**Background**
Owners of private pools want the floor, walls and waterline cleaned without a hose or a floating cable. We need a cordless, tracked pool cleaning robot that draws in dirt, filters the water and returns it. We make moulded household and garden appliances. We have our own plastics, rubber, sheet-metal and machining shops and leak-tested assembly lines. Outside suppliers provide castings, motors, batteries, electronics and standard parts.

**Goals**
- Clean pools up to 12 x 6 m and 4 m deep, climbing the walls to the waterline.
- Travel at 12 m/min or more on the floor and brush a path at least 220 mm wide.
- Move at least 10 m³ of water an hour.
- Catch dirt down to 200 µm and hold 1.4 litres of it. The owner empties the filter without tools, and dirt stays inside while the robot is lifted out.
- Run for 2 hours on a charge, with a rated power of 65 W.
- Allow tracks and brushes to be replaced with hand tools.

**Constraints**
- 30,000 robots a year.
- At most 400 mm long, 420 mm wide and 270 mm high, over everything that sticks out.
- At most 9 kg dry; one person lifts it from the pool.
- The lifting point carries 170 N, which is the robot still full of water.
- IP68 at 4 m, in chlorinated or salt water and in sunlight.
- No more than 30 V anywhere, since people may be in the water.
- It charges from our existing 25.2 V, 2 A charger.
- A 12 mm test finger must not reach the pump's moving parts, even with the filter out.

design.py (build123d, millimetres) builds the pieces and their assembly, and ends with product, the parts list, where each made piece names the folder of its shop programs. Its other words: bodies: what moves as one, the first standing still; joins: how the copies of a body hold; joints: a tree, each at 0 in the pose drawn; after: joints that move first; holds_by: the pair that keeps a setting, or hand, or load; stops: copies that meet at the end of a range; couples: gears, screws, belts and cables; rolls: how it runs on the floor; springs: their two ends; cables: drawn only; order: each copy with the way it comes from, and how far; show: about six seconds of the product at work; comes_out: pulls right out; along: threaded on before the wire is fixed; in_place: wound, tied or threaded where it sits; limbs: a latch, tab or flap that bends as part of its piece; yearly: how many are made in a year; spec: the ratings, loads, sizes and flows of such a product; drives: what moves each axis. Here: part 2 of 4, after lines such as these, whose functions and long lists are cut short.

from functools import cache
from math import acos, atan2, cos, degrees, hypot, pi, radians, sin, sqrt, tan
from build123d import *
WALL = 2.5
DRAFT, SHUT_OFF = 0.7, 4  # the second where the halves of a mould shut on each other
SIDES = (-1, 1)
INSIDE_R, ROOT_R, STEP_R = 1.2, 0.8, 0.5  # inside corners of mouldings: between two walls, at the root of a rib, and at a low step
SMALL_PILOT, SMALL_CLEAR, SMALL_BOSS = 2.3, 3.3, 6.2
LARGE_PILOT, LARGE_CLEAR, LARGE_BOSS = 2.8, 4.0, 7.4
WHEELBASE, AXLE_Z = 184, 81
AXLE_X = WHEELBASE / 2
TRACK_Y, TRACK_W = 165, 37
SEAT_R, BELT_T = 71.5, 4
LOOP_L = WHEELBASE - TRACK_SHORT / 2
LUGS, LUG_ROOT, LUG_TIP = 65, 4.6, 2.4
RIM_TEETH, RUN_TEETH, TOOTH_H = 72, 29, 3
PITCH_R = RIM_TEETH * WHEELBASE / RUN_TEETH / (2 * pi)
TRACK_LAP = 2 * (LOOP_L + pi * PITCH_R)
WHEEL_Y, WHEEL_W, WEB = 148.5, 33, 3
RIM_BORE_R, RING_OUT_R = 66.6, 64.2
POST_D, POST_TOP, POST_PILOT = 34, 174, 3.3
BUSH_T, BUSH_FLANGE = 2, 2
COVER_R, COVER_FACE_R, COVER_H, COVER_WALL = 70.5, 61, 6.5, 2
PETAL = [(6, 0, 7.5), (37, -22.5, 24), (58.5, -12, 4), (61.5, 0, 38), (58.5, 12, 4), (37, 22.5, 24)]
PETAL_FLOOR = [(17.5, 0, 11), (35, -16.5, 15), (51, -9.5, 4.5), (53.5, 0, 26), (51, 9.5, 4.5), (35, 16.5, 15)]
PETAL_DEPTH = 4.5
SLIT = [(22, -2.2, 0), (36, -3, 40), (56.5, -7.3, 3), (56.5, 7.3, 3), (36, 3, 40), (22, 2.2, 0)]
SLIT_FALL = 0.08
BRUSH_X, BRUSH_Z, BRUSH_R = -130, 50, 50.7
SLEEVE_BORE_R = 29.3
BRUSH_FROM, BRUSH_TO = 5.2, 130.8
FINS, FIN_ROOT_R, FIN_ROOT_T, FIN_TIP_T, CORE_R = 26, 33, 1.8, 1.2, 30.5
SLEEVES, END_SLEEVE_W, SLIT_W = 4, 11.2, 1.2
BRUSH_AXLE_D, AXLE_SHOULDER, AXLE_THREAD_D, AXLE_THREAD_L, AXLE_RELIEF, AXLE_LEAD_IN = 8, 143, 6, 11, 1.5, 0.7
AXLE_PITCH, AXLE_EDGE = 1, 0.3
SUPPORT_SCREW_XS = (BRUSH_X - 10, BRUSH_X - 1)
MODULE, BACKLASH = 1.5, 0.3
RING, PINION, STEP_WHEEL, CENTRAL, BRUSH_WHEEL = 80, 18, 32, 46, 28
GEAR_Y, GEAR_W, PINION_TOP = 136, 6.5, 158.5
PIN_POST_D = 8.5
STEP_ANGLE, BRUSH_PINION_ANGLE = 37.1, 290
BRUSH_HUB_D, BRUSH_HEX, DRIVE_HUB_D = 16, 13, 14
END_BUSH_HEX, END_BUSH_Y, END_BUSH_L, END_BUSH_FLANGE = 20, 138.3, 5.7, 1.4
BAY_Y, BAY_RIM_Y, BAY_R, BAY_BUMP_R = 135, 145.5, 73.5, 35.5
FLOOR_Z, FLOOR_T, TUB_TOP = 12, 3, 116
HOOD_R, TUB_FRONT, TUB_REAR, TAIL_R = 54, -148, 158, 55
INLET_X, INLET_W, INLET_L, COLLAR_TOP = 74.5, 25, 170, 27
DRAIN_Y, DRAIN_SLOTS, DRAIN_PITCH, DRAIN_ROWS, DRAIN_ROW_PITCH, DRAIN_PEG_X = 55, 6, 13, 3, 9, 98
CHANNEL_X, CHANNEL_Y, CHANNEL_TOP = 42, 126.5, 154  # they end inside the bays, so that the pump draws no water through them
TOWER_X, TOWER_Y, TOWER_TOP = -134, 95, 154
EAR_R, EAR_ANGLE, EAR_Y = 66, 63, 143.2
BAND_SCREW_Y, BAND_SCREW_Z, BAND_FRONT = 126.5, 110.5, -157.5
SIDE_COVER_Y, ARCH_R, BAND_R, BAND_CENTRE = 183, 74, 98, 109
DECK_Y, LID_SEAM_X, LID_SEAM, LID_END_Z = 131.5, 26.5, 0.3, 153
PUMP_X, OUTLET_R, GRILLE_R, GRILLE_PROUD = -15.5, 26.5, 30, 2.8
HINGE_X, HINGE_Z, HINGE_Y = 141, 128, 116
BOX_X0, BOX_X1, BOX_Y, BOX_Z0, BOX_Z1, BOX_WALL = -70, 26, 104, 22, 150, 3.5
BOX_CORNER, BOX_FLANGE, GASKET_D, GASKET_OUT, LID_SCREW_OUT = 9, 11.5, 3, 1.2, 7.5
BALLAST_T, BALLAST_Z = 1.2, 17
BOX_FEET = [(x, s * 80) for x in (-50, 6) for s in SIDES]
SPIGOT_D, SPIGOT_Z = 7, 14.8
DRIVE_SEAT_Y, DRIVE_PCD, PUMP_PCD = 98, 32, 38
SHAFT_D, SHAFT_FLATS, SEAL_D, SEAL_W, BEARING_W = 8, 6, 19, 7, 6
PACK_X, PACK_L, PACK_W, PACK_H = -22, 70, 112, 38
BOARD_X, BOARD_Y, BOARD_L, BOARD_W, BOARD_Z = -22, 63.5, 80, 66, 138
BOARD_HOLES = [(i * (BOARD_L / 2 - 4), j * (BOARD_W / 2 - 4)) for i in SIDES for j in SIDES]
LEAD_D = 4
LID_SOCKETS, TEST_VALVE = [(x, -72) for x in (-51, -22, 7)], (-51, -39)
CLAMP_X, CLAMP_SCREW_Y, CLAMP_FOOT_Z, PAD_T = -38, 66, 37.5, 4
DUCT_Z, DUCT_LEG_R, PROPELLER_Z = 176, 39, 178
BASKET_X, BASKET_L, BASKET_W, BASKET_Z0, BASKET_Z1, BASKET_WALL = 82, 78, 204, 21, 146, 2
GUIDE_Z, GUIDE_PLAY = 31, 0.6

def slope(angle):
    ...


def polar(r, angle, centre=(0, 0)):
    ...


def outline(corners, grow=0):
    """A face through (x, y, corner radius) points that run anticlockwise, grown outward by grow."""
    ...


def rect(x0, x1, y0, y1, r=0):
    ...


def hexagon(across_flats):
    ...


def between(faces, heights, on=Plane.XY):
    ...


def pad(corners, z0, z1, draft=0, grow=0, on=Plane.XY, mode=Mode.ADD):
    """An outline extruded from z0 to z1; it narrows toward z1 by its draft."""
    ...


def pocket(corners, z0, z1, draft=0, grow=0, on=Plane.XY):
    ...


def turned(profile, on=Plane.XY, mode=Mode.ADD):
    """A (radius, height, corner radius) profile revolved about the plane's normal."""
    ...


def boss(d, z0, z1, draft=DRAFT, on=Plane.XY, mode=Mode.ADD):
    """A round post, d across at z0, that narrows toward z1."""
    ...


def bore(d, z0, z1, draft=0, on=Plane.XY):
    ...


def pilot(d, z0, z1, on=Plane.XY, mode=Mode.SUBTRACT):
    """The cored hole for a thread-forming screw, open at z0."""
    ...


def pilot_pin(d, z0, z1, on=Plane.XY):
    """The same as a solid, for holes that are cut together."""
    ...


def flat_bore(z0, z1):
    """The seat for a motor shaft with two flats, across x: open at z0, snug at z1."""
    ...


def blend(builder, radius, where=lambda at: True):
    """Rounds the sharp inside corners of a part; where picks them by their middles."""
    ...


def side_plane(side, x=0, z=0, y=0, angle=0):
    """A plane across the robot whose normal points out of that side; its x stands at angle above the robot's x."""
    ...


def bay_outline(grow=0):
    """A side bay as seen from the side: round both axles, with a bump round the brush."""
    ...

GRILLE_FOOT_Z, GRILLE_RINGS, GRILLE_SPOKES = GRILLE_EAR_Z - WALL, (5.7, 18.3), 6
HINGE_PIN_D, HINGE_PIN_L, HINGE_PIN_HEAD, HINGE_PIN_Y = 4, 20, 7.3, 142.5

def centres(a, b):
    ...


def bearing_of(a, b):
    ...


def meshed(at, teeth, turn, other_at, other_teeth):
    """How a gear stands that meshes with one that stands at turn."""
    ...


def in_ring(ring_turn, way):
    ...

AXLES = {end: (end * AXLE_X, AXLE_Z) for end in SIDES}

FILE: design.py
STEP_WAYS = {-1: STEP_ANGLE, 1: 180 - STEP_ANGLE}
STEPS = {end: polar(centres(RING, -PINION), STEP_WAYS[end], AXLES[end]) for end in SIDES}
DRIVE_Z = STEPS[1][1] - sqrt(centres(CENTRAL, STEP_WHEEL) ** 2 - STEPS[1][0] ** 2)
DRIVE, BRUSH = (0, DRIVE_Z), (BRUSH_X, BRUSH_Z)
BRUSH_PINION = polar(centres(RING, -PINION), BRUSH_PINION_ANGLE, AXLES[-1])
SPAN = hypot(BRUSH_PINION[0] - BRUSH_X, BRUSH_PINION[1] - BRUSH_Z)
IDLER_OFF = degrees(acos((SPAN**2 + centres(BRUSH_WHEEL, PINION) ** 2 - centres(PINION, PINION) ** 2) / (2 * SPAN * centres(BRUSH_WHEEL, PINION))))
IDLER = polar(centres(BRUSH_WHEEL, PINION), bearing_of(BRUSH, BRUSH_PINION) - IDLER_OFF, BRUSH)
WHEEL_RATIO = RING / PINION * STEP_WHEEL / CENTRAL

# Timing: the dimples of both stepped gears face the central gear, and each wheel goes on with a sight hole over its stepped gear's screw.
# Both rims are then in step with the track.
FRONT_TURN = 15
FRONT_STEP_TURN = in_ring(FRONT_TURN, STEP_WAYS[-1]) + 2 * 360 / PINION
REAR_TURN, REAR_STEP_TURN = 180 - FRONT_TURN, 180 - FRONT_STEP_TURN
DRIVE_TURN = meshed(STEPS[-1], STEP_WHEEL, FRONT_STEP_TURN, DRIVE, CENTRAL)
BRUSH_PINION_TURN = in_ring(FRONT_TURN, BRUSH_PINION_ANGLE)
IDLER_TURN = meshed(BRUSH_PINION, PINION, BRUSH_PINION_TURN, IDLER, PINION)
BRUSH_TURN = meshed(IDLER, PINION, IDLER_TURN, BRUSH, BRUSH_WHEEL) % (360 / BRUSH_WHEEL) + 3 * 360 / BRUSH_WHEEL  # it stands on two rows of fins


def gear_face(teeth, grow=0, ring=False):
    """Involute teeth at 20 degrees, one on +x. For a ring it is the room inside."""
    pitch = MODULE * teeth / 2
    base = pitch * cos(radians(20))
    root, tip = (pitch - 0.82 * MODULE, pitch + 1.25 * MODULE) if ring else (pitch - 1.25 * MODULE, pitch + MODULE)
    root, tip = root + grow, tip + grow
    thick = pi * MODULE / 2 + (BACKLASH if ring else -BACKLASH) / 2 + 2 * grow / cos(radians(20))

    def half(r):
        roll = acos(min(base / r, 1))
        return degrees(thick / 2 / pitch + tan(radians(20)) - radians(20) - tan(roll) + roll)

    start = base if base > root + 0.5 else root
    radii = (start, (start + tip) / 2, tip)
    edges = []
    for k in range(teeth):
        turn = 360 * k / teeth
        up, down = ([Vector(*polar(r, turn + hand * half(r))) for r in radii] for hand in (-1, 1))
        foot, heel, next_foot = (Vector(*polar(root, turn + a)) for a in (-half(start), half(start), 360 / teeth - half(start)))
        edges += [Edge.make_line(foot, up[0])] if start > root else []
        edges += [Edge.make_three_point_arc(*up), Edge.make_line(up[2], down[2]), Edge.make_three_point_arc(*down[::-1])]
        edges += [Edge.make_line(down[0], heel)] if start > root else []
        edges.append(Edge.make_line(heel, next_foot))
    return Face(Wire(edges))


def short_teeth(teeth):
    extrude(gear_face(teeth), amount=GEAR_W, dir=(0, 0, 1))


def long_teeth(teeth, z0, z1, ring=False):
    """Teeth with draft: a pinion narrows outward, and so does the room in its ring."""
    lean_in = (z1 - z0) * slope(0.52)
    grows = (lean_in, 0) if ring else (0, -lean_in)
    add(between([gear_face(teeth, g, ring) for g in grows], (z0, z1)), mode=Mode.SUBTRACT if ring else Mode.ADD)


def core_out(r0, r1, z0, z1):
    """A ring-shaped hollow, open at z0."""
    lean_in = abs(z1 - z0) * slope(DRAFT)
    turned([(r0, z0), (r1, z0), (r1 - lean_in, z1, INSIDE_R), (r0 + lean_in, z1, INSIDE_R)], mode=Mode.SUBTRACT)


def rim_bore(teeth):
    return MODULE * (teeth / 2 - 1.25) - 2.2


PINION_H = PINION_TOP - GEAR_Y
HUB_R = PIN_POST_D / 2 + 2.2


def post_bore(height):
    turned([(0, 0), (PIN_POST_D / 2 + 0.6, 0), (PIN_POST_D / 2 + 0.15, 0.5), (PIN_POST_D / 2 + 0.15 - height * slope(0.52), height), (0, height)], mode=Mode.SUBTRACT)


def make_stepped_gear():
    with BuildPart() as gear:
        short_teeth(STEP_WHEEL)
        long_teeth(PINION, GEAR_W, PINION_H)
        blend(gear, STEP_R, lambda at: abs(at.Z - GEAR_W) < 0.1)  # the pinion's foot
        core_out(HUB_R + 1, rim_bore(STEP_WHEEL), 0, GEAR_W - WALL)
        core_out(HUB_R, rim_bore(PINION) + 0.05, 0, PINION_H - WALL)
        post_bore(PINION_H)
        with Locations((rim_bore(STEP_WHEEL) - 1, 0)):  # the timing dimple
            bore(3, GEAR_W, GEAR_W - 0.6, 30)
    return gear.solid()


def make_brush_pinion():
    with BuildPart() as gear:
        long_teeth(PINION, 0, PINION_H)
        core_out(HUB_R, rim_bore(PINION), 0, PINION_H - WALL)
        post_bore(PINION_H)
    return gear.solid()


def make_idler():
    with BuildPart() as gear:
        short_teeth(PINION)
        core_out(HUB_R, rim_bore(PINION), 0, GEAR_W - WALL)
        post_bore(GEAR_W)
    return gear.solid()


DRIVE_HUB_Y, SHAFT_END_Y = 119, 130


def make_central_gear():
    hub, seat = DRIVE_HUB_Y - GEAR_Y, SHAFT_END_Y - GEAR_Y
    with BuildPart() as gear:
        short_teeth(CENTRAL)
        core_out(DRIVE_HUB_D / 2, rim_bore(CENTRAL), GEAR_W, WALL)
        with PolarLocations(0, 6):
            pad(rect(DRIVE_HUB_D / 2 - 1, rim_bore(CENTRAL) + 1, -0.8, 0.8), WALL - 1, GEAR_W - 1)
        boss(DRIVE_HUB_D + 0.4, 0, hub)
        flat_bore(hub, seat)
        turned([(0, hub), (SHAFT_D / 2 + 0.6, hub), (SHAFT_D / 2 - 1.2, hub + 1.8), (0, hub + 1.8)], mode=Mode.SUBTRACT)
        bore(8.2, GEAR_W, seat + WALL, DRAFT)
        bore(3.3, seat, GEAR_W)
    return gear.solid()


HEX_L, BRUSH_NECK = 14, BRUSH_TO + 0.2 - GEAR_Y


def make_brush_gear():
    with BuildPart() as gear:
        short_teeth(BRUSH_WHEEL)
        core_out(BRUSH_HUB_D / 2 - 1, rim_bore(BRUSH_WHEEL), 0, GEAR_W - WALL)
        boss(BRUSH_HUB_D, GEAR_W - WALL, BRUSH_NECK, 0.55)
        pad(hexagon(BRUSH_HEX), BRUSH_NECK, BRUSH_NECK - HEX_L, 0.55)
        chamfer(gear.edges().group_by(Axis.Z)[0], 0.5)
        for end in (GEAR_W, BRUSH_NECK - HEX_L):
            bore(BRUSH_AXLE_D + 0.5, end, BRUSH_NECK, 0.55)
    return gear.solid()


def make_end_bush():
    """A brush gear's hub runs in it, and the gear keeps it in the side wall. Its flange stands on z = 0.."""
    r = BRUSH_HUB_D / 2 + 0.15
    with BuildPart() as bush:
        boss(END_BUSH_HEX + 6, 0, END_BUSH_FLANGE, 0)
        pad(hexagon(END_BUSH_HEX + 0.06), 0, -END_BUSH_L, 0.55)
        chamfer(bush.edges().group_by(Axis.Z)[0], 0.4)
        turned([(0, -END_BUSH_L), (r - (END_BUSH_L + 1) * slope(0.55), -END_BUSH_L), (r, END_BUSH_FLANGE - 0.5), (r + 0.5, END_BUSH_FLANGE), (0, END_BUSH_FLANGE)], mode=Mode.SUBTRACT)
    return bush.solid()


# ---------------------------------------------------------------- wheels and tracks; z points out of the robot

WEB_Z = TRACK_Y - WHEEL_Y
HUB_H = POST_TOP - 0.3 - WHEEL_Y
BUSH_R = POST_D / 2 + 0.2 + BUSH_T
WHEEL_RIBS, SIGHT_D = 8, 8
# The catches in a rim, the windows under them, and the cover's tabs
RIM_CATCH_Z, RIM_CATCH_R, RIM_CATCH_HALF, RIM_WINDOW = WHEEL_W - 9, RIM_BORE_R - 0.7, 14, (RING_OUT_R + 0.4, SEAT_R, -15, 15)
TABS, TAB_HALF, TAB_T, TAB_L, TAB_BARB = 4, 9, 1.6, 12, 0.45
TAB_R = RIM_CATCH_R - 0.15


def wheel_blade():
    """The core's blade that comes up through the web under a catch."""
    pad(rect(*RIM_WINDOW), WEB_Z - WEB, RIM_CATCH_Z + 0.25, 3, grow=WEB / 2 * slope(3))


@cache
def make_wheel():
    half, low, high = WHEEL_W / 2, WEB_Z - WEB / 2, WEB_Z + WEB / 2
    lean_in = half * slope(0.55)
    rim = [(RIM_BORE_R + lean_in, 0), (SEAT_R - lean_in, 0), (SEAT_R, WEB_Z), (SEAT_R - lean_in, WHEEL_W - 2.5), (SEAT_R - 1.6, WHEEL_W), (RIM_BORE_R + lean_in, WHEEL_W), (RIM_BORE_R, high, INSIDE_R)]
    hub = [(BUSH_R + WALL, high, WEB / 2), (BUSH_R + WALL - 0.1, HUB_H), (BUSH_R - 0.29, HUB_H), (BUSH_R - 0.05, 0.5), (BUSH_R + 0.45, 0), (BUSH_R + WALL - lean_in, 0), (BUSH_R + WALL, low, WEB / 2)]
    gap_r = (RIM_BORE_R - RING_OUT_R) / 2 - 0.1  # between the ring gear and the rim
    groove = [(SEAT_R - TOOTH_H - 0.2, -0.9), (SEAT_R + 0.5, -1.9), (SEAT_R + 0.5, 1.9), (SEAT_R - TOOTH_H - 0.2, 0.9)]
    catch = [(RIM_BORE_R, low), (RIM_BORE_R + 1, low), (RIM_BORE_R + 1, RIM_CATCH_Z + 2.8), (RIM_BORE_R + 0.4, RIM_CATCH_Z + 2.8), (RIM_CATCH_R, RIM_CATCH_Z + 0.5), (RIM_CATCH_R, RIM_CATCH_Z), (RIM_BORE_R - 0.08, RIM_CATCH_Z - 0.62)]
    with BuildPart() as ring:
        turned([(0, 0), (RING_OUT_R - low * slope(DRAFT), 0), (RING_OUT_R, low, gap_r), (RING_OUT_R + INSIDE_R, low), (RING_OUT_R, WEB_Z), (RING_OUT_R - 1, low), (0, low)])
        bore(2 * RING_OUT_R - 2, 0, low)
    with BuildPart() as teeth:
        boss(2 * RING_OUT_R - 2, 0, low, 0)
        long_teeth(RING, 0, low, ring=True)
    with BuildPart() as window:
        wheel_blade()
        boss(2 * RIM_BORE_R, 0, WHEEL_W, 0, mode=Mode.INTERSECT)
    with BuildPart() as ledge:
        turned(catch)
        pad(rect(0, SEAT_R, -RIM_CATCH_HALF, RIM_CATCH_HALF), 0, WHEEL_W, mode=Mode.INTERSECT)
    with BuildPart() as wheel:
        turned([*rim, *hub, (RIM_BORE_R, low, gap_r)])
        with PolarLocations(0, WHEEL_RIBS):
            pad(rect(BUSH_R + 1, RIM_BORE_R + 1, -0.9, 0.9), high - 1, HUB_H - 1, DRAFT)
        blend(wheel, ROOT_R, lambda at: at.Z < HUB_H - 1.5)
        add(ring.part)
        with PolarLocations(0, WHEEL_RIBS, 180 / WHEEL_RIBS):
            add(window.part, mode=Mode.SUBTRACT)
            add(ledge.part)
            pocket(rect(RIM_BORE_R - 1, SEAT_R + 1, -4, 4), WHEEL_W, WHEEL_W - 1.5)  # for a blade, to prise the cover off
        with PolarLocations(centres(RING, -PINION), WHEEL_RIBS, 180 / WHEEL_RIBS):  # sight holes; they let the air out too
            bore(SIGHT_D, low, high)
        with PolarLocations(0, RIM_TEETH, 180 / RIM_TEETH):
            add([between([outline(groove, g) for g in (0, lean_in)], ends) for ends in ((low, 0), (high, WHEEL_W))], mode=Mode.SUBTRACT)
        add(teeth.part)
    return wheel.solid()


def make_wheel_bush():
    """It stands on z = 0 in the wheel, with its flange below.."""
    inner, lean_in = POST_D / 2 + 0.2, HUB_H * slope(0.55)
    with BuildPart() as bush:
        turned([(inner + 0.6, -BUSH_FLANGE), (BUSH_R + 2.5, -BUSH_FLANGE), (BUSH_R + 2.5, 0), (BUSH_R, 0), (BUSH_R - lean_in, HUB_H - 0.5), (BUSH_R - lean_in - 0.5, HUB_H), (inner - lean_in - 0.02, HUB_H), (inner, 0.6 - BUSH_FLANGE)])
    return bush.solid()


HUB_CAP_T = 2.5


def make_hub_cap():
    """It keeps a wheel on its post.."""
    spigot = POST_D / 2 - WALL - 0.25
    with BuildPart() as cap:
        turned([(2.3, 0), (spigot - 1.6, 0), (spigot - 1.6, -1.5), (spigot - 0.4, -1.5), (spigot, -1.1), (spigot, 0), (BUSH_R + 2.3, 0), (BUSH_R + 2.3, HUB_CAP_T, 1), (2.3, HUB_CAP_T)])
        with PolarLocations(spigot - 4, 4, 45):  # they flood the hollow post
            bore(4, 0, HUB_CAP_T)
    return cap.solid()


COVER_Y = WHEEL_Y + WHEEL_W
SLIT_PLANE = Plane((0, 0, COVER_H + 0.5 + SLIT_FALL * (SLIT[0][0] + 2)), x_dir=(1, 0, -SLIT_FALL), z_dir=(SLIT_FALL, 0, 1))


def cover_body(inset):
    """The wheel cover as a solid, so far inside its face."""
    top, lip, hollow = COVER_H + 0.5 - inset, RIM_BORE_R - 0.1, TAB_R - TAB_T * inset / COVER_WALL
    with BuildPart() as body:
        if inset:
            turned([(0, -TAB_L), (hollow + 0.15, -TAB_L), (hollow, top - 3.3), (COVER_FACE_R + 1.5 - inset * 0.2, top, 3), (0, top)])
        else:
            turned([(0, -3), (lip - 0.7, -3), (lip - 0.05, -2), (lip, 0), (COVER_R, 0), (COVER_R - 0.1, 2, 0.8), (COVER_R - 1.8, 2.1), (COVER_FACE_R + 3, top, 7), (0, top)])
        with PolarLocations(0, 5, 36):
            add(between([outline(PETAL_FLOOR, inset * 0.45), outline(PETAL, inset * 0.45), outline(PETAL, inset * 0.45 + 0.1)], (top - PETAL_DEPTH, top + 0.05, top + 3)), mode=Mode.SUBTRACT)
        with PolarLocations(0, 5):
            add(between([outline(SLIT, inset * 0.7 + g) for g in (-1.3, 0.3)], (-inset, 3 - inset), SLIT_PLANE), mode=Mode.SUBTRACT)
    return body.solid()


BARB_FACE_Z = RIM_CATCH_Z - WHEEL_W - TAB_BARB


def make_wheel_cover():
    """Each tab holds on a 45 degree face, and lets go at about 30 N."""
    tip = RIM_CATCH_R + TAB_BARB
    with BuildPart() as tab:
        turned([(0, -TAB_L), (TAB_R - 0.3, -TAB_L), (tip, BARB_FACE_Z - 0.4), (tip, BARB_FACE_Z), (TAB_R, BARB_FACE_Z + tip - TAB_R), (TAB_R, 0), (0, 0)])
        pad(rect(COVER_FACE_R, COVER_R, -TAB_HALF, TAB_HALF), 0, -TAB_L, DRAFT, mode=Mode.INTERSECT)
    with BuildPart() as cover:
        add(cover_body(0))
        with PolarLocations(0, TABS):
            pocket(rect(COVER_FACE_R, COVER_R + 1, -TAB_HALF - 2, TAB_HALF + 2), 0, -TAB_L)
            add(tab.part)
        add(cover_body(COVER_WALL), mode=Mode.SUBTRACT)
    return cover.solid()


def on_track(run):
    """A place on the track's inner face, run along its pitch line from the middle of the top; y points out of the loop."""
    bend, lap = pi * PITCH_R, TRACK_LAP
    run = (run + LOOP_L / 2) % lap
    hand, run = (1, run) if run < lap / 2 else (-1, run - lap / 2)
    turn = 90 - degrees(min(max(run - LOOP_L, 0), bend) / PITCH_R)
    x, y = polar(SEAT_R, turn, (min(run, LOOP_L) - LOOP_L / 2, 0))
    return Location((hand * x, hand * y, 0), (0, 0, turn - 90 * hand))


def make_track():
    teeth, high = RIM_TEETH + 2 * RUN_TEETH, AXLE_Z - SEAT_R
    lug = [(BELT_T - 0.3, LUG_ROOT, TRACK_W - 0.1), (BELT_T + 2.8, 3.5, TRACK_W - 0.8), (high - 0.9, 2.7, TRACK_W - 2.6), (high, LUG_TIP, TRACK_W - 6)]
    tooth = [(-0.7, -TOOTH_H), (0.7, -TOOTH_H), (1.6, 0.3), (-1.6, 0.3)]
    with BuildPart() as tread:
        add(between([outline(rect(-t / 2, t / 2, -w / 2, w / 2)) for _, t, w in lug], [-h for h, _, _ in lug], Plane.XZ))
        pocket([(0, high - 0.6), (0.45, high), (-0.45, high)], -TRACK_W, TRACK_W)  # a groove parts its top into two ridges
    with BuildPart() as track:
        with BuildSketch():
            SlotCenterToCenter(LOOP_L, 2 * (SEAT_R + BELT_T))
            SlotCenterToCenter(LOOP_L, 2 * SEAT_R, mode=Mode.SUBTRACT)
        extrude(amount=TRACK_W / 2, both=True)
        with Locations(*[on_track(k * TRACK_LAP / LUGS) for k in range(LUGS)]):
            add(tread.part)
        with Locations(*[on_track(k * TRACK_LAP / teeth) for k in range(teeth)]):  # two rows, with the wheel's rib between them
            add([Solid.extrude(Pos(0, 0, side * (WEB / 2 + 0.3)) * outline(tooth), (0, 0, side * 12.7)) for side in SIDES])
    return track.solid()


EARS = [(end * (AXLE_X - polar(EAR_R, EAR_ANGLE)[0]), up * polar(EAR_R, EAR_ANGLE)[1]) for end in SIDES for up in SIDES]
SIDE_COVER_H, SIDE_COVER_T, EAR_T, EAR_H = SIDE_COVER_Y - EAR_Y, 2.2, 2, 3.8
ARCH_END, ARCH_END_LEAN = 62.5, 6  # each arch's wall ends square, so many degrees from the line of the axles


def arches(r, z0, z1, draft, mode=Mode.ADD):
    """Round bodies about both axles, r at z0."""
    with Locations(*[(end * AXLE_X, 0) for end in SIDES]):
        boss(2 * r, z0, z1, draft, mode=mode)


def make_side_cover():
    top, half, tip = SIDE_COVER_H, SEAT_R - 0.7, 66
    under, outer = top - SIDE_COVER_T, ARCH_R + SIDE_COVER_T
    root = outer + under * slope(DRAFT)
    with BuildPart() as wall:
        turned([(ARCH_R - 1, 0), (outer, 0), (root, under, INSIDE_R), (root + 2, under), (root + 2, under + 0.5), (ARCH_R - 1, under + 0.5)])
        pad([(0, 0), polar(3 * ARCH_R, -ARCH_END), polar(3 * ARCH_R, ARCH_END)], top - 1, 0, ARCH_END_LEAN, mode=Mode.INTERSECT)
    with BuildPart() as bands:
        with Locations(*[(end * BAND_CENTRE, 0) for end in SIDES]):  # they blend into the hollow between them
            turned([(0, top - 1), (BAND_R + 8, top - 1), (BAND_R + 8, top - 0.1), (BAND_R + 2.2, top + 0.15, 9), (BAND_R - 0.6, top + 1.5), (0, top + 1.5)])
        pad(rect(-tip, tip, 0.6 - half, half - 0.6), top - 1, top + 1.5, 12, mode=Mode.INTERSECT)
    with BuildPart() as cover:
        pad(rect(-tip, tip, -half, half), top - SIDE_COVER_T, top)
        fillet(cover.edges().group_by(Axis.Z)[-1].filter_by(Axis.X), 1.2)
        with PolarLocations(-AXLE_X, 2):
            add(wall.part)
        add(bands.part)
        arches(ARCH_R, 0, top + 2, -DRAFT, Mode.SUBTRACT)
        for x, y in EARS:  # behind the wheels
            end, up = (1 if v > 0 else -1 for v in (x, y))
            root = [polar(ARCH_R + 1, turn) for turn in (EAR_ANGLE - 14, EAR_ANGLE - 5)]
            with BuildSketch():
                with BuildLine():
                    CenterArc((x, y), 4.6, 0, 360)
                    Line(*[(end * (AXLE_X - a), up * b) for a, b in root])
                make_hull()
                with Locations((x, y)):
                    Circle(SMALL_CLEAR / 2, mode=Mode.SUBTRACT)
            extrude(amount=EAR_H, dir=(0, 0, 1))
        blend(cover, ROOT_R, lambda at: abs(at.Z - EAR_H) < 0.1)
        with Locations(*EARS):
            bore(6.4, EAR_H, EAR_T)
    return cover.solid()


# ---------------------------------------------------------------- brush; z runs from the middle of a half, outward

BRUSH_HALF = (BRUSH_TO - BRUSH_FROM) / 2
BRUSH_Y = BRUSH_FROM + BRUSH_HALF
KEYS = 4
SLEEVE_W = (BRUSH_TO - BRUSH_FROM - END_SLEEVE_W) / SLEEVES
SLEEVE_YS = [BRUSH_FROM + END_SLEEVE_W + (k + 0.5) * SLEEVE_W for k in range(SLEEVES)]


def finned_ring(wide):
    """The rings abut, and the gaps between their fins are the slits."""
    fin = [(FIN_ROOT_R - 1, -FIN_ROOT_T / 2), (BRUSH_R, -FIN_TIP_T / 2), (BRUSH_R, FIN_TIP_T / 2), (FIN_ROOT_R - 1, FIN_ROOT_T / 2)]
    with BuildPart() as sleeve:
        boss(2 * FIN_ROOT_R, 0, wide / 2)
        with PolarLocations(0, FINS):
            pad(fin, 0, (wide - SLIT_W) / 2, 0.52)
        bore(2 * SLEEVE_BORE_R, wide / 2, 0, 0.52)
        with PolarLocations(CORE_R, KEYS):
            pocket(rect(-2, 1.1, -1.5, 1.5), wide / 2, 0, 0.52)
        mirror(about=Plane.XY)
    return sleeve.solid()


def make_brush_sleeve():
    return finned_ring(SLEEVE_W)


def make_end_sleeve():
    return finned_ring(END_SLEEVE_W)


def make_brush_core():
    """The same at both ends.."""
    lean_in = BRUSH_HALF * slope(0.75)
    with BuildPart() as core:
        turned([(0, 0), (CORE_R, 0), (CORE_R - lean_in, BRUSH_HALF - 1), (CORE_R - lean_in - 0.6, BRUSH_HALF), (CORE_R - lean_in - 2, BRUSH_HALF), (CORE_R - 2 * lean_in - 2, 1.25), (0, 1.25)])
        pad(hexagon(BRUSH_HEX + 5.4), 0, BRUSH_HALF, 0.52)
        with PolarLocations(0, 3, 30):
            pad(rect(BRUSH_HEX / 2 + 1.5, CORE_R - 1.2, -1.2, 1.2), 0, BRUSH_HALF - 3, 0.52)
        blend(core, INSIDE_R, lambda at: at.Z < BRUSH_HALF - 4)
        with PolarLocations(0, KEYS):
            pad(rect(CORE_R - 1.5, CORE_R + 1, -1.5, 1.5), 0, BRUSH_HALF - 4, 0.52)
        pocket(hexagon(BRUSH_HEX + 0.15), BRUSH_HALF, 0, 0.52)
        mirror(about=Plane.XY)
    return core.solid()


BRUSH_BUSH_FLANGE = 1.4


def make_brush_bush():
    """In the inner end of a core.."""
    with BuildPart() as bush:
        boss(BRUSH_HEX + 7, -BRUSH_BUSH_FLANGE, 0, 0)
        pad(hexagon(BRUSH_HEX + 0.21), 0, HEX_L, 0.52)
        chamfer(bush.edges().group_by(Axis.Z)[-1], 0.5)
        bore(BRUSH_AXLE_D + 0.55, -BRUSH_BUSH_FLANGE, HEX_L, 0.55)
    return bush.solid()


def make_brush_axle():
    """A thread M6 at each end.."""
    r, thread, end = BRUSH_AXLE_D / 2, AXLE_THREAD_D / 2, AXLE_SHOULDER + AXLE_THREAD_L
    half = [(r, AXLE_SHOULDER - AXLE_EDGE), (r - AXLE_EDGE, AXLE_SHOULDER), (thread - AXLE_LEAD_IN, AXLE_SHOULDER), (thread - AXLE_LEAD_IN, AXLE_SHOULDER + AXLE_RELIEF), (thread, AXLE_SHOULDER + AXLE_RELIEF), (thread, end - AXLE_LEAD_IN), (thread - AXLE_LEAD_IN, end), (0, end)]
    with BuildPart() as axle:
        turned([(x, -z) for x, z in reversed(half)] + half)
    return axle.solid()


SUPPORT_HUB = BRUSH_FROM - BRUSH_BUSH_FLANGE - 0.3

def make_brush_support():
    """About the brush axle; x and y are the robot's x and z."""
    with BuildPart() as support:
        with BuildSketch():
            Circle(HOOD_R - 0.5)
            Polygon((0, 0), polar(90, 25), (0, 90), align=None, mode=Mode.INTERSECT)
            Polygon((0, 0), (2, HOOD_R), (-16, HOOD_R), (-16, 0), align=None)
            Circle(FIN_ROOT_R - 1)
        extrude(amount=1.5, both=True)
        for side in SIDES:
            boss(BRUSH_AXLE_D + 6, 0, side * SUPPORT_HUB, 0)
            turned(rect(FIN_ROOT_R - 3.2, FIN_ROOT_R - 1, 0, side * 2.9))
        for x in SUPPORT_SCREW_XS:
            down = Plane((x - BRUSH_X, HOOD_R, 0), z_dir=(0, -1, 0))
            boss(SMALL_BOSS, 0, 11, 0, down)
            pilot(SMALL_PILOT, 0, 9.5, on=down)
        r = BRUSH_AXLE_D / 2 + 0.1  # the axle slides in by hand; its nuts place it
        turned([(0, -SUPPORT_HUB), (r + 0.5, -SUPPORT_HUB), (r, 0.5 - SUPPORT_HUB), (r, SUPPORT_HUB - 0.5), (r + 0.5, SUPPORT_HUB), (0, SUPPORT_HUB)], mode=Mode.SUBTRACT)
    return support.solid()


# ---------------------------------------------------------------- chassis

HOOD_TOP, FLOOR_TOP = BRUSH_Z + HOOD_R, FLOOR_Z + FLOOR_T
TAIL_X = TUB_REAR - TAIL_R - 0.5
SIDE_LEAN, CHANNEL_HALF = slope(0.55), 4.8
CHANNELS = [(x, s) for x in (-CHANNEL_X, CHANNEL_X) for s in SIDES]
LIP_X = INLET_X + INLET_W / 2 + 4.5
TUB_R = FLOOR_T / 2
DRAIN_PEGS = [k * 30 for k in (-1, 0, 1)]


def tub_profile(top=TUB_TOP):
    """The tub from the side: hood over the brush, floor, round tail."""
    wall = BRUSH_X + HOOD_R
    return [(TUB_FRONT, HOOD_TOP), (wall - 0.55, HOOD_TOP, HOOD_R), (wall + 0.4, FLOOR_Z, 6), (TUB_REAR - 1, FLOOR_Z, TAIL_R), (TUB_REAR - 1 + (top - FLOOR_Z) * SIDE_LEAN, top), (TUB_FRONT - (top - HOOD_TOP) * SIDE_LEAN, top)]


def inside_walls(z0, z1, mode=Mode.ADD):
    """Between the side walls, as the tub widens upward."""
    y0, y1 = (DECK_Y - 0.2 + (z - FLOOR_TOP) * SIDE_LEAN for z in (z0, z1))
    pad([(-y0, z0), (y0, z0), (y1, z1), (-y1, z1)], -220, 220, on=Plane.YZ, mode=mode)


def between_cheeks(z0, z1, mode=Mode.ADD):
    """Between the side walls outside the tub, where the room widens downward."""
    y0, y1 = (DECK_Y + 0.4 + (TUB_TOP - z) * SIDE_LEAN for z in (z0, z1))
    pad([(-y0, z0), (y0, z0), (y1, z1), (-y1, z1)], -220, 220, on=Plane.YZ, mode=mode)


def channel_room(x, side, mode):
    """A screw's way up the side wall."""
    inner, lean_out = CHANNEL_Y - CHANNEL_HALF, 0.4
    plan = [(x - CHANNEL_HALF, side * inner), (x + CHANNEL_HALF, side * inner), (x + CHANNEL_HALF + lean_out, side * 150), (x - CHANNEL_HALF - lean_out, side * 150)]
    with BuildPart() as room:
        pad(plan[::side], -30, CHANNEL_TOP - FLOOR_T)
        fillet([e for e in room.edges() if e.center().Z > 0 and abs(e.center().Y) < 149], INSIDE_R)
    add(room.part, mode=mode)


def inlet_outline():
    return rect(INLET_X - INLET_W / 2, INLET_X + INLET_W / 2, -INLET_L / 2, INLET_L / 2, 3)


def side_bay():
    """The flooded tray for one side's gears and wheels; x and y are the robot's x and z, z its y."""
    lean_in = (BAY_RIM_Y - DECK_Y) * slope(DRAFT)
    with BuildPart() as bay:
        add(between([bay_outline(0), bay_outline(-lean_in)], (DECK_Y - 2, BAY_RIM_Y)))
        add(between([bay_outline(-WALL - lean_in), bay_outline(-WALL)], (BAY_Y, BAY_RIM_Y)), mode=Mode.SUBTRACT)
        blend(bay, INSIDE_R, lambda at: at.Z < BAY_Y + 0.1)
        shoulder = WHEEL_Y - BUSH_FLANGE - 0.2
        with Locations(*AXLES.values()):  # wheel posts
            boss(POST_D + 0.2, BAY_Y, POST_TOP, 0.55)
            turned([(POST_D / 2 - 0.8, POST_TOP + 0.01), (POST_D / 2 + 1, POST_TOP - 1.8), (POST_D / 2 + 1, POST_TOP + 0.01)], mode=Mode.SUBTRACT)
            bore(POST_D - 2 * WALL - 0.6, POST_TOP, BAY_Y, 0.55)
            boss(POST_PILOT + 5.6, BAY_Y, POST_TOP, 0.55)
            with PolarLocations(0, 3, 90):
                pad(rect(3, POST_D / 2 - 1.5, -1.05, 1.05), BAY_Y, POST_TOP, 0.55)
        with Locations(*[(x, AXLE_Z + y) for x, y in EARS]):
            boss(SMALL_BOSS + 0.2, BAY_Y, EAR_Y)
        with Locations(BRUSH):
            pad(hexagon(END_BUSH_HEX + 2 * WALL), BAY_Y, END_BUSH_Y, DRAFT)
        blend(bay, ROOT_R, lambda at: at.Z < POST_TOP - 4 and min(hypot(at.X - x, at.Y - z) for x, z in AXLES.values()) < EAR_R + 4)
        with Locations(*AXLES.values()):
            turned([(POST_PILOT / 2 + 2.2, POST_TOP - 3), (POST_D / 2 - WALL - 0.05, POST_TOP - 3), (POST_D / 2 - WALL, POST_TOP), (POST_PILOT / 2 + 2.15, POST_TOP)], mode=Mode.SUBTRACT)  # for the hub cap's spigot
            with PolarLocations(0, 6):
                pad(rect(POST_D / 2 - 1, POST_D / 2 + 3, -1.1, 1.1), BAY_Y, shoulder, DRAFT)
            bore(POST_PILOT + 0.2, POST_TOP, BAY_Y + 0.5, 0.5)
        gear_posts = (STEPS[-1], PINION_TOP), (STEPS[1], PINION_TOP), (BRUSH_PINION, PINION_TOP), (IDLER, GEAR_Y + GEAR_W)
        with BuildPart():
            for at, top in gear_posts:
                with Locations(at):
                    boss(2 * HUB_R - 0.5, BAY_Y, GEAR_Y - 0.2, 0)
                    boss(PIN_POST_D, BAY_Y, top + 0.2, 0.52)
            with Locations((HINGE_X, HINGE_Z)):
                boss(HINGE_PIN_D + 4.4, BAY_Y, HINGE_PIN_Y)
        with BuildPart(mode=Mode.SUBTRACT):
            for at, top in gear_posts:
                with Locations(at):
                    pilot_pin(SMALL_PILOT, top + 0.2, min(BAY_Y, top - 12))
            with Locations(*[(x, AXLE_Z + y) for x, y in EARS]):
                pilot_pin(SMALL_PILOT, EAR_Y, BAY_Y - 1)
            with Locations((HINGE_X, HINGE_Z)):
                boss(HINGE_PIN_HEAD + 0.6, BAY_RIM_Y, HINGE_PIN_Y)
                boss(HINGE_PIN_D + 0.8, HINGE_PIN_Y, HINGE_PIN_Y - 0.6, 45)
    return bay.solid()


def basket_guides():
    """Ribs whose ramps lead the basket's foot onto the collar, from wherever it is dropped in.."""
    narrower = (BASKET_Z1 - GUIDE_Z) * slope(BASKET_DRAFT) - GUIDE_PLAY
    # the way it looks, its places across that way, and its ramp's run and rise
    ribs = [(0, (-10, 10), 8, 16), (180, (-60, 60), 9, 18), (90, (-17, 17), 22, 40), (270, (-17, 17), 22, 40)]
    with BuildPart() as guides:
        for turn, places, run, rise in ribs:
            near = (BASKET_W if turn % 180 else BASKET_L) / 2 - narrower
            far = DECK_Y + 2 if turn % 180 else near + run + 2
            with BuildPart(mode=Mode.PRIVATE) as rib:
                pad(rect(near - 0.2, far, -1.2, 1.2), FLOOR_Z + 1, GUIDE_Z + rise, 0.52)
                pocket([(near - 1, GUIDE_Z - rise / run), (near + run, GUIDE_Z + rise), (near - 1, GUIDE_Z + rise)], -2, 2, on=Plane.XZ)
            add([Location((BASKET_X, 0), turn) * Pos(0, across) * rib.part for across in places])
        pad(tub_profile(), -140, 140, grow=-FLOOR_T / 2, on=Plane.XZ, mode=Mode.INTERSECT)
    return guides.part


@cache
def make_chassis():
    with BuildPart() as room:
        pad(tub_profile(TUB_TOP + 10), -140, 140, grow=-FLOOR_T, on=Plane.XZ)
        inside_walls(0, 200, Mode.INTERSECT)
        fillet([e for e in room.edges() if e.center().Z < TUB_TOP + 5 and (abs(e.center().Y) > 1 or e.center().X < TUB_FRONT + FLOOR_T + 1)], TUB_R)
        with BuildPart():
            inside_walls(TUB_TOP, 200)
    with BuildPart() as outside:
        between_cheeks(0, TUB_TOP)
        pocket(tub_profile(), -140, 140, on=Plane.XZ)
        fillet([e for e in outside.edges(Select.NEW) if abs(e.center().Y) > 1 and e.center().X > TUB_FRONT + 1], TUB_R)
    with BuildPart() as chassis:
        pad(tub_profile(), -BAY_Y + 1, BAY_Y - 1, on=Plane.XZ)
        bay = Plane.XZ.location * side_bay()
        add([bay, bay.mirror(Plane.XZ)])
        add(outside.part, mode=Mode.SUBTRACT)
        add(room.part, mode=Mode.SUBTRACT)
        with BuildPart():
            for x, side in CHANNELS:
                left, right, inner, outer = x - CHANNEL_HALF - 3.7, x + CHANNEL_HALF + 3.7, side * (CHANNEL_Y - CHANNEL_HALF - 3.5), side * (DECK_Y + 3.2)
                pad([(left, inner, TUB_R + FLOOR_T), (right, inner, TUB_R + FLOOR_T), (right, outer), (left, outer)][::side], FLOOR_Z + 1, CHANNEL_TOP, 0.52)
            with Locations(*[(TOWER_X, s * TOWER_Y) for s in SIDES]):
                boss(14.4, HOOD_TOP + 1, TOWER_TOP)
            # Inlet with its tapered collar and the basket's seat round it, and a lip behind it
            pad(inlet_outline(), FLOOR_Z + 1, BASKET_Z0, 1, grow=WALL + 4.6)
            pocket(inlet_outline(), BASKET_Z0, FLOOR_TOP, 1, grow=WALL + 2.6)
            add(between([outline(inlet_outline(), g) for g in (WALL, WALL - 0.2, 1)], (FLOOR_Z + 1, COLLAR_TOP - 3.5, COLLAR_TOP)))
            pad(rect(LIP_X - 1.5, LIP_X + 1.5, -110, 110, 1.4), FLOOR_Z + 1, AXLE_Z - BAY_R, 1)
        pocket(inlet_outline(), FLOOR_Z, COLLAR_TOP, 1)
        blend(chassis, INSIDE_R, lambda at: abs(at.Y) < DECK_Y + 1 and at.X > TUB_FRONT + FLOOR_T + 1 and at.X < TAIL_X and at.Z < TUB_TOP - 1)
        with BuildPart(mode=Mode.SUBTRACT):
            for x, side in CHANNELS:
                channel_room(x, side, Mode.ADD)
                with Locations((x, side * CHANNEL_Y)):
                    boss(LARGE_CLEAR, CHANNEL_TOP - FLOOR_T, CHANNEL_TOP, 0)
            with Locations(*[(TOWER_X, s * TOWER_Y) for s in SIDES]):
                turned([(0, HOOD_TOP - 1), (4.7, HOOD_TOP - 1), (4.15, TOWER_TOP - FLOOR_T, ROOT_R), (0, TOWER_TOP - FLOOR_T)])
                boss(LARGE_CLEAR, HOOD_TOP, TOWER_TOP, 0)
        with BuildPart():  # rests and guides for the basket, and bosses for the brush cover and the motor housing
            with Locations(*[(BASKET_X + 24, s * 95) for s in SIDES]):
                pad(rect(-4, 4, -1.1, 1.1), FLOOR_Z + 2, BASKET_Z0, 1)
            add(basket_guides())
            for side in SIDES:
                pad(rect(TUB_FRONT + 1, TUB_FRONT + 11, side * BAND_SCREW_Y - 3.1, side * BAND_SCREW_Y + 3.1), HOOD_TOP + 1, BAND_SCREW_Z + 3.1, DRAFT)
            with Locations(*BOX_FEET):
                boss(SPIGOT_D + 2 * WALL, FLOOR_TOP, BALLAST_Z)
        blend(chassis, ROOT_R, lambda at: at.X > BASKET_X - 20 and BASKET_W / 2 - 3 < abs(at.Y) < DECK_Y + 0.5 and FLOOR_TOP - 0.1 < at.Z < 60 and at.X < BASKET_X + 20)
        with BuildPart(mode=Mode.SUBTRACT):
            for side in SIDES:
                pilot_pin(SMALL_PILOT, -1, 9.5, on=Plane((TUB_FRONT, side * BAND_SCREW_Y, BAND_SCREW_Z), z_dir=(1, 0, 0)))
                for (x, z), d in ((DRIVE, DRIVE_HUB_D + 1), ((HINGE_X, HINGE_Z), HINGE_PIN_D - 0.04)):
                    boss(d, DECK_Y - 1, HINGE_PIN_Y, 0, side_plane(side, x, z))
                pad(hexagon(END_BUSH_HEX), END_BUSH_Y, DECK_Y - 1, 0.55, on=side_plane(side, *BRUSH))
            # The two rear spigots of the motor housing set the gears' centres, one in a hole and one in a slot
            for at, (along, across) in zip(BOX_FEET, ((1, 1), (1, 1), (0.1, 0.1), (0.1, 1))):
                seat = rect(-(SPIGOT_D + along) / 2, (SPIGOT_D + along) / 2, -(SPIGOT_D + across) / 2, (SPIGOT_D + across) / 2, SPIGOT_D / 2)
                with Locations(at):
                    pad(seat, BALLAST_Z, SPIGOT_Z - 0.3, DRAFT)
                    boss(LARGE_CLEAR + 0.1, BALLAST_Z, FLOOR_Z)
            with Locations(BOX_GATE):  # room for the stub of the housing's sprue
                boss(10, FLOOR_TOP, SPIGOT_Z - 0.8, 0)
            with Locations(*[(x, 0) for x in SUPPORT_SCREW_XS]):
                boss(SMALL_CLEAR, HOOD_TOP - 1, HOOD_TOP + FLOOR_T, 0)
            with Locations(*[(0, s * DRAIN_Y) for s in SIDES]):  # drain slots
                with Locations(*[(DRAIN_PEG_X, y) for y in DRAIN_PEGS]):
                    boss(PEG_D, FLOOR_Z, FLOOR_TOP, 0)
                with GridLocations(DRAIN_ROW_PITCH, DRAIN_PITCH, DRAIN_ROWS, DRAIN_SLOTS):
                    pad(rect(TAIL_X + 12, TAIL_X + 18.5, -5, 5, 1.5), 5, 32)
    return chassis.solid()


PEG_D, FLAP_T, DRAIN_TURN = 3.4, 1.2, 36


def pegs(grip):
    """Pull-through pegs on z = 0, for a wall of that thickness."""
    r = PEG_D / 2
    turned([(0, -0.5), (r, -0.5), (r, grip), (r + 0.7, grip), (r + 0.7, grip + 0.6), (1, grip + 2.6), (0, grip + 2.6)])


def drain_profile(inner, outer):
    """The tail's curve between two depths under it, from the flap's pegs."""
    centre, start = (TAIL_X - DRAIN_PEG_X, TAIL_R), -3.8
    with BuildSketch(Plane.XZ) as profile:
        with BuildLine():
            for r in (TAIL_R + inner, TAIL_R + outer):
                Line((start, TAIL_R - r), (centre[0], TAIL_R - r))
                CenterArc(centre, r, -90, DRAIN_TURN)
            Line((start, -inner), (start, -outer))
            Line(polar(TAIL_R + inner, DRAIN_TURN - 90, centre), polar(TAIL_R + outer, DRAIN_TURN - 90, centre))
        make_face()
    return profile.sketch


def make_drain_flap():
    """Suction shuts it."""
    with BuildPart() as flap:
        extrude(drain_profile(0, FLAP_T), amount=DRAIN_SLOTS * DRAIN_PITCH / 2 + 2, both=True)
        with Locations(*[(0, y) for y in DRAIN_PEGS]):
            pegs(FLOOR_T)
    return flap.solid()


FLOAT_X0, FLOAT_X1, FLOAT_Y, FLOAT_W, FLOAT_FOOT, FLOAT_TOP = -125, -85, 68, 116, 98, 160


def on_hood(gap, mode):
    pad(tub_profile(TUB_TOP + 120), -140, 140, grow=-FLOOR_T - gap, on=Plane.XZ, mode=mode)


def make_float():
    """Closed-cell foam, stuck on the brush hood.."""
    with BuildPart() as block:
        pad(rect(FLOAT_X0, FLOAT_X1, -FLOAT_W / 2, FLOAT_W / 2, 6), FLOAT_FOOT, FLOAT_TOP, 1)
        fillet(block.edges().group_by(Axis.Z)[-1], 3)
        on_hood(0.05, Mode.INTERSECT)
    return block.solid()


TAIL_FLOAT_X, TAIL_FLOAT_W, TAIL_FLOAT_FOOT, TAIL_FLOAT_TOP = 126.5, 208, 48, 114


def make_tail_float():
    """Stuck in the tail, it brings the centre of buoyancy over the centre of mass.."""
    with BuildPart() as block:
        pad(rect(TAIL_FLOAT_X, TUB_REAR + 10, -TAIL_FLOAT_W / 2, TAIL_FLOAT_W / 2, 5), TAIL_FLOAT_TOP, TAIL_FLOAT_FOOT, 1)
        on_hood(0.05, Mode.INTERSECT)
    return block.solid()


BALLAST_PLAN, BALLAST_HOLE, GATE_HOLE = (BOX_X0 + 6, BOX_X1 - 6, -100, 100, 8), SPIGOT_D + 0.6, 16


def make_ballast():
    with BuildPart() as plate:
        pad(rect(*BALLAST_PLAN), 0, BALLAST_T)
        with Locations(*BOX_FEET):
            Hole(BALLAST_HOLE / 2)
        with Locations(BOX_GATE):
            Hole(GATE_HOLE / 2)
    return plate.solid()


# ---------------------------------------------------------------- sealed motor housing

BOX_PLAN = rect(BOX_X0, BOX_X1, -BOX_Y, BOX_Y, BOX_CORNER)
BOX_FLOOR_TOP, BOX_LID_TOP, BOX_FOOT_Z = BOX_Z0 + BOX_WALL, BOX_Z1 + BOX_WALL, BALLAST_Z + BALLAST_T
FLANGE_T, LID_BOSS_H, GROOVE_W, GROOVE_DEPTH, WALL_RIB = 4.4, 14, 3.9, 2.3, 6.4
FOOT_PILOT_TOP, BOX_INSIDE_R = 26.5, 1.8
OUTER_RIB_YS, OUTER_RIB_HALF, OUTER_RIB_FOOT = (-78, -26, 26, 78), 1.8, BOX_Z0 + 12
FRONT_RIB, FRONT_RIB_FOOT, HOOD_GAP, END_RIB = 10, BRUSH_Z + 2, 1.5, 22
BOX_GATE = ((BOX_X0 + BOX_X1) / 2, 0)
LID_SCREWS = [
    *((x, y) for x in (BOX_X0 - LID_SCREW_OUT, BOX_X1 + LID_SCREW_OUT) for y in (-52, 0, 52)),
    *((-32, s * (BOX_Y + LID_SCREW_OUT)) for s in SIDES),
    *(polar(BOX_CORNER + LID_SCREW_OUT, s * turn, (x, s * (BOX_Y - BOX_CORNER))) for x, turn in ((BOX_X0 + BOX_CORNER, 135), (BOX_X1 - BOX_CORNER, 45)) for s in SIDES),
]
PILOT_D, SEAT_HALF, SEAT_FLAT, SEAT_TAB = 14, 16.5, 19, 4
BEARING_AT = 6  # from a motor's face
SEAT_D, SEAT_TOP = SEAL_D - 0.04, BEARING_AT + BEARING_W + SEAL_W + 0.5  # bored
DRIVE_SCREWS = [polar(DRIVE_PCD / 2, 45 + 90 * k) for k in range(4)]
PUMP_SCREWS = [polar(PUMP_PCD / 2, 45 + 90 * k) for k in range(4)]
DUCT_LEGS = [polar(DUCT_LEG_R, turn) for turn in (60, 180, 300)]


def shaft_boss(on):
    boss(SEAL_D + 5.6, 2.5, SEAT_TOP, on=on)


def shaft_seat(on):
    """Round a motor's shaft, from the motor's face outward: pilot, bearing and lip seal."""
    top, r = SEAT_TOP, SEAT_D / 2
    turned([(0, -1), (PILOT_D / 2 + 0.1, -1), (PILOT_D / 2 + 0.1, BEARING_AT - 2.5), (r - 1.3, BEARING_AT - 1.4), (r - 1.3, BEARING_AT), (r, BEARING_AT), (r, top - 0.5), (r + 0.5, top), (0, top)], on, Mode.SUBTRACT)


@cache
def make_motor_box():
    with BuildPart() as ribs:
        with Locations(*[(BOX_X0, y) for y in OUTER_RIB_YS]):
            pad(rect(-FRONT_RIB, 2.5, -OUTER_RIB_HALF, OUTER_RIB_HALF), BOX_Z1 - 1, FRONT_RIB_FOOT, 0.52)
        bore(2 * (HOOD_R + FLOOR_T + HOOD_GAP), -BOX_Y, BOX_Y, on=side_plane(1, *BRUSH))  # clear of the brush hood
        with Locations(*[(BOX_X1, y) for y in OUTER_RIB_YS]):
            pad(rect(-2.5, 8, -OUTER_RIB_HALF, OUTER_RIB_HALF), BOX_Z1 - 1, OUTER_RIB_FOOT, 0.52)
        with Locations(((BOX_X0 + BOX_X1) / 2, 0)):
            with PolarLocations(BOX_Y, 2, 90):  # they keep the end walls flat under water, and the drive shafts in line
                pad(rect(-2.5, END_RIB, -OUTER_RIB_HALF, OUTER_RIB_HALF), BOX_Z1, OUTER_RIB_FOOT, 0.52)
    with BuildPart() as box:
        pad(BOX_PLAN, BOX_Z1, BOX_Z0, 0.55)
        fillet(box.edges().group_by(Axis.Z)[0], BOX_INSIDE_R + BOX_WALL)
        pad(BOX_PLAN, BOX_Z1, BOX_Z1 - FLANGE_T, DRAFT, grow=BOX_FLANGE)
        pocket(BOX_PLAN, BOX_Z1, BOX_FLOOR_TOP, 0.55, grow=-BOX_WALL)
        blend(box, BOX_INSIDE_R)
        add(ribs.part)
        with Locations(*[(BOX_X0 + BOX_WALL, y) for y in (-78, -39, 0, 39, 78)]):
            pad(rect(-1, WALL_RIB, -1.7, 1.7), BOX_FLOOR_TOP, BOX_Z1 - 24, 0.52)
        for side in SIDES:
            shaft_boss(side_plane(side, *DRIVE, DRIVE_SEAT_Y))
        blend(box, INSIDE_R, lambda at: all(abs(at.Z - end) > 0.1 for end in (OUTER_RIB_FOOT, FRONT_RIB_FOOT, BOX_Z1 - 24)))
        with BuildPart():
            with Locations(*LID_SCREWS):
                boss(LARGE_BOSS, BOX_Z1 - 1, BOX_Z1 - LID_BOSS_H)
            for end, wall in zip(SIDES, (BOX_X0 + BOX_WALL, BOX_X1 - BOX_WALL)):  # low stops place the pack; the walls bow under water, and stay clear of it
                with Locations(*[(0, y) for y in (-39, 39)]):
                    pad(rect(PACK_X + end * (PACK_L / 2 + 0.4), wall, -1.1, 1.1), BOX_FLOOR_TOP, BOX_FLOOR_TOP + 7, 0.55)
            for side in SIDES:
                with Locations(*[(x, side * (PACK_W / 2 + 0.05)) for x in (PACK_X - 30, PACK_X + 22)]):
                    pad(rect(-1.1, 1.1, 0, side * 12), BOX_FLOOR_TOP, BOX_FLOOR_TOP + 14, 0.55)
        with BuildPart(mode=Mode.SUBTRACT):
            pad(BOX_PLAN, BOX_Z1 - GROOVE_DEPTH, BOX_Z1, grow=GASKET_OUT + GROOVE_W / 2)
            pocket(BOX_PLAN, BOX_Z1 - GROOVE_DEPTH, BOX_Z1, grow=GASKET_OUT - GROOVE_W / 2)
        blend(box, STEP_R, lambda at: at.Z > BOX_Z1 - GROOVE_DEPTH - 0.1)
        motor_screws = [side_plane(side, x, DRIVE_Z + z, DRIVE_SEAT_Y) for side in SIDES for x, z in DRIVE_SCREWS]
        clamp_screws = [(CLAMP_X, s * CLAMP_SCREW_Y) for s in SIDES]
        with BuildPart():
            with Locations(BOX_GATE):  # the sprue's stub
                boss(10, BOX_Z0 + 0.5, BOX_Z0 - 1, 30)
                boss(6, BOX_Z0, SPIGOT_Z, 2)
            with Locations(*BOX_FEET):
                boss(12, BOX_Z0 + 0.5, BOX_FOOT_Z, 8)
                boss(LARGE_BOSS + 1.4, BOX_Z0 + 1, FOOT_PILOT_TOP + 3)
                turned([(0, SPIGOT_Z), (SPIGOT_D / 2 - 0.55, SPIGOT_Z), (SPIGOT_D / 2 - 0.02, SPIGOT_Z + 0.7), (SPIGOT_D / 2 + 0.04, BOX_FOOT_Z), (0, BOX_FOOT_Z)])
            with Locations(*clamp_screws):
                boss(LARGE_BOSS + 0.3, BOX_FLOOR_TOP, CLAMP_FOOT_Z)
            for side in SIDES:
                pad(rect(-1.5, 1.5, side * (DRIVE_SEAT_Y - 0.4), side * (BOX_Y - BOX_WALL)), BOX_FLOOR_TOP, DRIVE_Z - SEAT_FLAT - 0.3, DRAFT)
            with Locations(*motor_screws):
                boss(8.4, 3, BEARING_AT, 0)
        for side in SIDES:
            shaft_seat(side_plane(side, *DRIVE, DRIVE_SEAT_Y))
        with BuildPart(mode=Mode.SUBTRACT):
            with Locations(*LID_SCREWS):
                pilot_pin(LARGE_PILOT, BOX_Z1, BOX_Z1 - LID_BOSS_H)
            with Locations(*BOX_FEET):
                pilot_pin(LARGE_PILOT, SPIGOT_Z, FOOT_PILOT_TOP)
            with Locations(*clamp_screws):
                pilot_pin(LARGE_PILOT, CLAMP_FOOT_Z, BOX_FLOOR_TOP - 0.5)
            with Locations(*motor_screws):
                boss(3.2, -1, BEARING_AT, 0)
    return box.solid()


def make_motor_seat():
    """A wedge between a gearmotor and the housing's leaning wall. Its z points outward and its y down."""
    wall = Plane((0, 0, BOX_Y - BOX_WALL - (BOX_Z1 - DRIVE_Z) * SIDE_LEAN - DRIVE_SEAT_Y), x_dir=(1, 0, 0), z_dir=(0, SIDE_LEAN, 1))
    with BuildPart() as seat:
        pad(rect(-SEAT_HALF, SEAT_HALF, -SEAT_FLAT, SEAT_FLAT, 5), 0, 3)
        pad(rect(-SEAT_TAB, SEAT_TAB, -SEAT_FLAT - SEAT_TAB, 0, 1.5), 0, 3)  # upside down, this tab meets the housing's rib
        pocket(rect(-30, 30, -30, 30), 0, 3, on=wall)
        bore(PILOT_D + 0.2, 0, 3)
        with Locations(*DRIVE_SCREWS):
            bore(SMALL_CLEAR, 0, 3)
    return seat.solid()


LID_RIB_H, VALVE_D, VALVE_L, FORK_X = 7, 6, 12, 22.6
VALVE_FOOT_Z = BOX_LID_TOP + LID_RIB_H - VALVE_L


@cache
def make_box_lid():
    face = Plane((PUMP_X, 0, BOX_Z1))
    with BuildPart() as lid:
        pad(BOX_PLAN, BOX_Z1, BOX_LID_TOP, DRAFT, grow=BOX_FLANGE)
        with BuildPart():
            pad(BOX_PLAN, BOX_Z1, BOX_Z1 - 3, 3, grow=-BOX_WALL - 0.2)
            pocket(BOX_PLAN, BOX_Z1, BOX_Z1 - 3, grow=-BOX_WALL - 2.2)
        with BuildPart():
            pad(BOX_PLAN, BOX_LID_TOP, BOX_LID_TOP + LID_RIB_H, DRAFT, grow=2.4)
            pocket(BOX_PLAN, BOX_LID_TOP, BOX_LID_TOP + LID_RIB_H, -DRAFT, grow=0.2)
        with Locations(*[(0, s * y) for y in (26, 53, 88) for s in SIDES]):
            pad(rect(BOX_X0 - 1, BOX_X1 + 1, -1.1, 1.1), BOX_LID_TOP, BOX_LID_TOP + LID_RIB_H, DRAFT)
        with Locations(*[(FORK_X, s * y) for y in (26, 53) for s in SIDES if (y, s) != (53, -1)]):  # the switch's lead is pressed into these forks
            for side in SIDES:
                pad(rect(side * (LEAD_D / 2 - 0.1), side * (LEAD_D / 2 + 1.7), -1, 1), BOX_LID_TOP + LID_RIB_H, BOX_LID_TOP + LID_RIB_H + 6, 0.52)
        shaft_boss(face)
        shaft_seat(face)
        with Locations((PUMP_X, 0)):
            with Locations(*DUCT_LEGS):
                boss(SMALL_BOSS + 0.6, BOX_LID_TOP, DUCT_Z)
                pilot(SMALL_PILOT, DUCT_Z, BOX_LID_TOP)
            with Locations(*PUMP_SCREWS):
                bore(4.2, BOX_Z1, BOX_LID_TOP)
        with Locations(*[(BOARD_X + x, BOARD_Y + y) for x, y in BOARD_HOLES]):
            boss(SMALL_BOSS + 0.3, BOX_Z1, BOARD_Z)
            pilot(SMALL_PILOT, BOARD_Z, BOX_Z1)
        with Locations(*LID_SCREWS):
            bore(LARGE_CLEAR, BOX_Z1, BOX_LID_TOP)
        with Locations(*LID_SOCKETS):
            bore(12.2, BOX_Z1, BOX_LID_TOP)
        with Locations(TEST_VALVE):
            boss(2 * VALVE_D + 0.2, BOX_LID_TOP, BOX_LID_TOP + LID_RIB_H)
            boss(2 * VALVE_D + 0.2, BOX_Z1, VALVE_FOOT_Z)
            bore(VALVE_D, BOX_LID_TOP + LID_RIB_H, VALVE_FOOT_Z)  # tapped M6
    return lid.solid()


def make_box_gasket():
    with BuildPart() as gasket:
        path = outline(BOX_PLAN, GASKET_OUT).outer_wire()
        with BuildSketch(Plane(path @ 0, z_dir=path % 0)):
            Circle(GASKET_D / 2)
        sweep(path=path)
    return gasket.solid()


PACK_TOP = BOX_FLOOR_TOP + PACK_H
CLAMP_W, CLAMP_UNDER = 24, PACK_TOP + PAD_T * 0.7


def clamp_profile(inset):
    """What lies under the battery clamp, so far into its wall; as (y, z)."""
    half = [(PACK_W / 2 + 0.6 + inset, CLAMP_UNDER + inset, 1 + inset), (PACK_W / 2 + 0.6 + (CLAMP_UNDER - CLAMP_FOOT_Z) * slope(SHUT_OFF) + inset, CLAMP_FOOT_Z + inset), (CLAMP_SCREW_Y + 20, CLAMP_FOOT_Z + inset), (CLAMP_SCREW_Y + 20, 0)]
    return half[::-1] + [(-c[0], *c[1:]) for c in half]


def make_battery_clamp():
    with BuildPart() as clamp:
        pad(clamp_profile(WALL), -20, 20, on=Plane.YZ)
        pocket(clamp_profile(0), -20, 20, on=Plane.YZ)
        pad(rect(-CLAMP_W / 2, CLAMP_W / 2, -CLAMP_SCREW_Y - 5, CLAMP_SCREW_Y + 5, 3), CLAMP_FOOT_Z, CLAMP_UNDER + 5, DRAFT, mode=Mode.INTERSECT)
        with Locations(*[(0, s * CLAMP_SCREW_Y) for s in SIDES]):
            bore(LARGE_CLEAR, CLAMP_FOOT_Z, CLAMP_FOOT_Z + WALL)
    return clamp.solid()


PAD_PLAN = (-CLAMP_W / 2 + 1, CLAMP_W / 2 - 1, -PACK_W / 2 + 4, PACK_W / 2 - 4, 3)


def make_battery_pad():
    with BuildPart() as cushion:
        pad(rect(*PAD_PLAN), 0, PAD_T)
    return cushion.solid()


DUCT_H = GRILLE_FOOT_Z - 0.3 - DUCT_Z
GUARD_BARS, GUARD_L = 21, DUCT_Z - BOX_LID_TOP - LID_RIB_H - 0.5


def make_duct():
    with BuildPart() as duct:
        turned([(OUTLET_R + 5, 0), (OUTLET_R + 7.6, 0), (OUTLET_R + 7.5, 1), (OUTLET_R + 2.5, 5, 6), (OUTLET_R + 2.2, DUCT_H), (OUTLET_R - 0.1, DUCT_H), (OUTLET_R + 0.2, 4, 8)])
        with PolarLocations(0, 3, 60):
            pad(rect(OUTLET_R + 5.5, DUCT_LEG_R + 4, -4.5, 4.5, 2), 0, WALL)
        with PolarLocations(0, GUARD_BARS):  # they keep the leads from the blades
            pad(rect(OUTLET_R + 5.05, OUTLET_R + 7.5, -1.1, 1.1), 0, -GUARD_L, DRAFT)
        with Locations(*DUCT_LEGS):
            bore(SMALL_CLEAR, 0, WALL)
    return duct.solid()


BLADE_Z, PROPELLER_H, PROPELLER_SEAT = 10.5, 18, 12
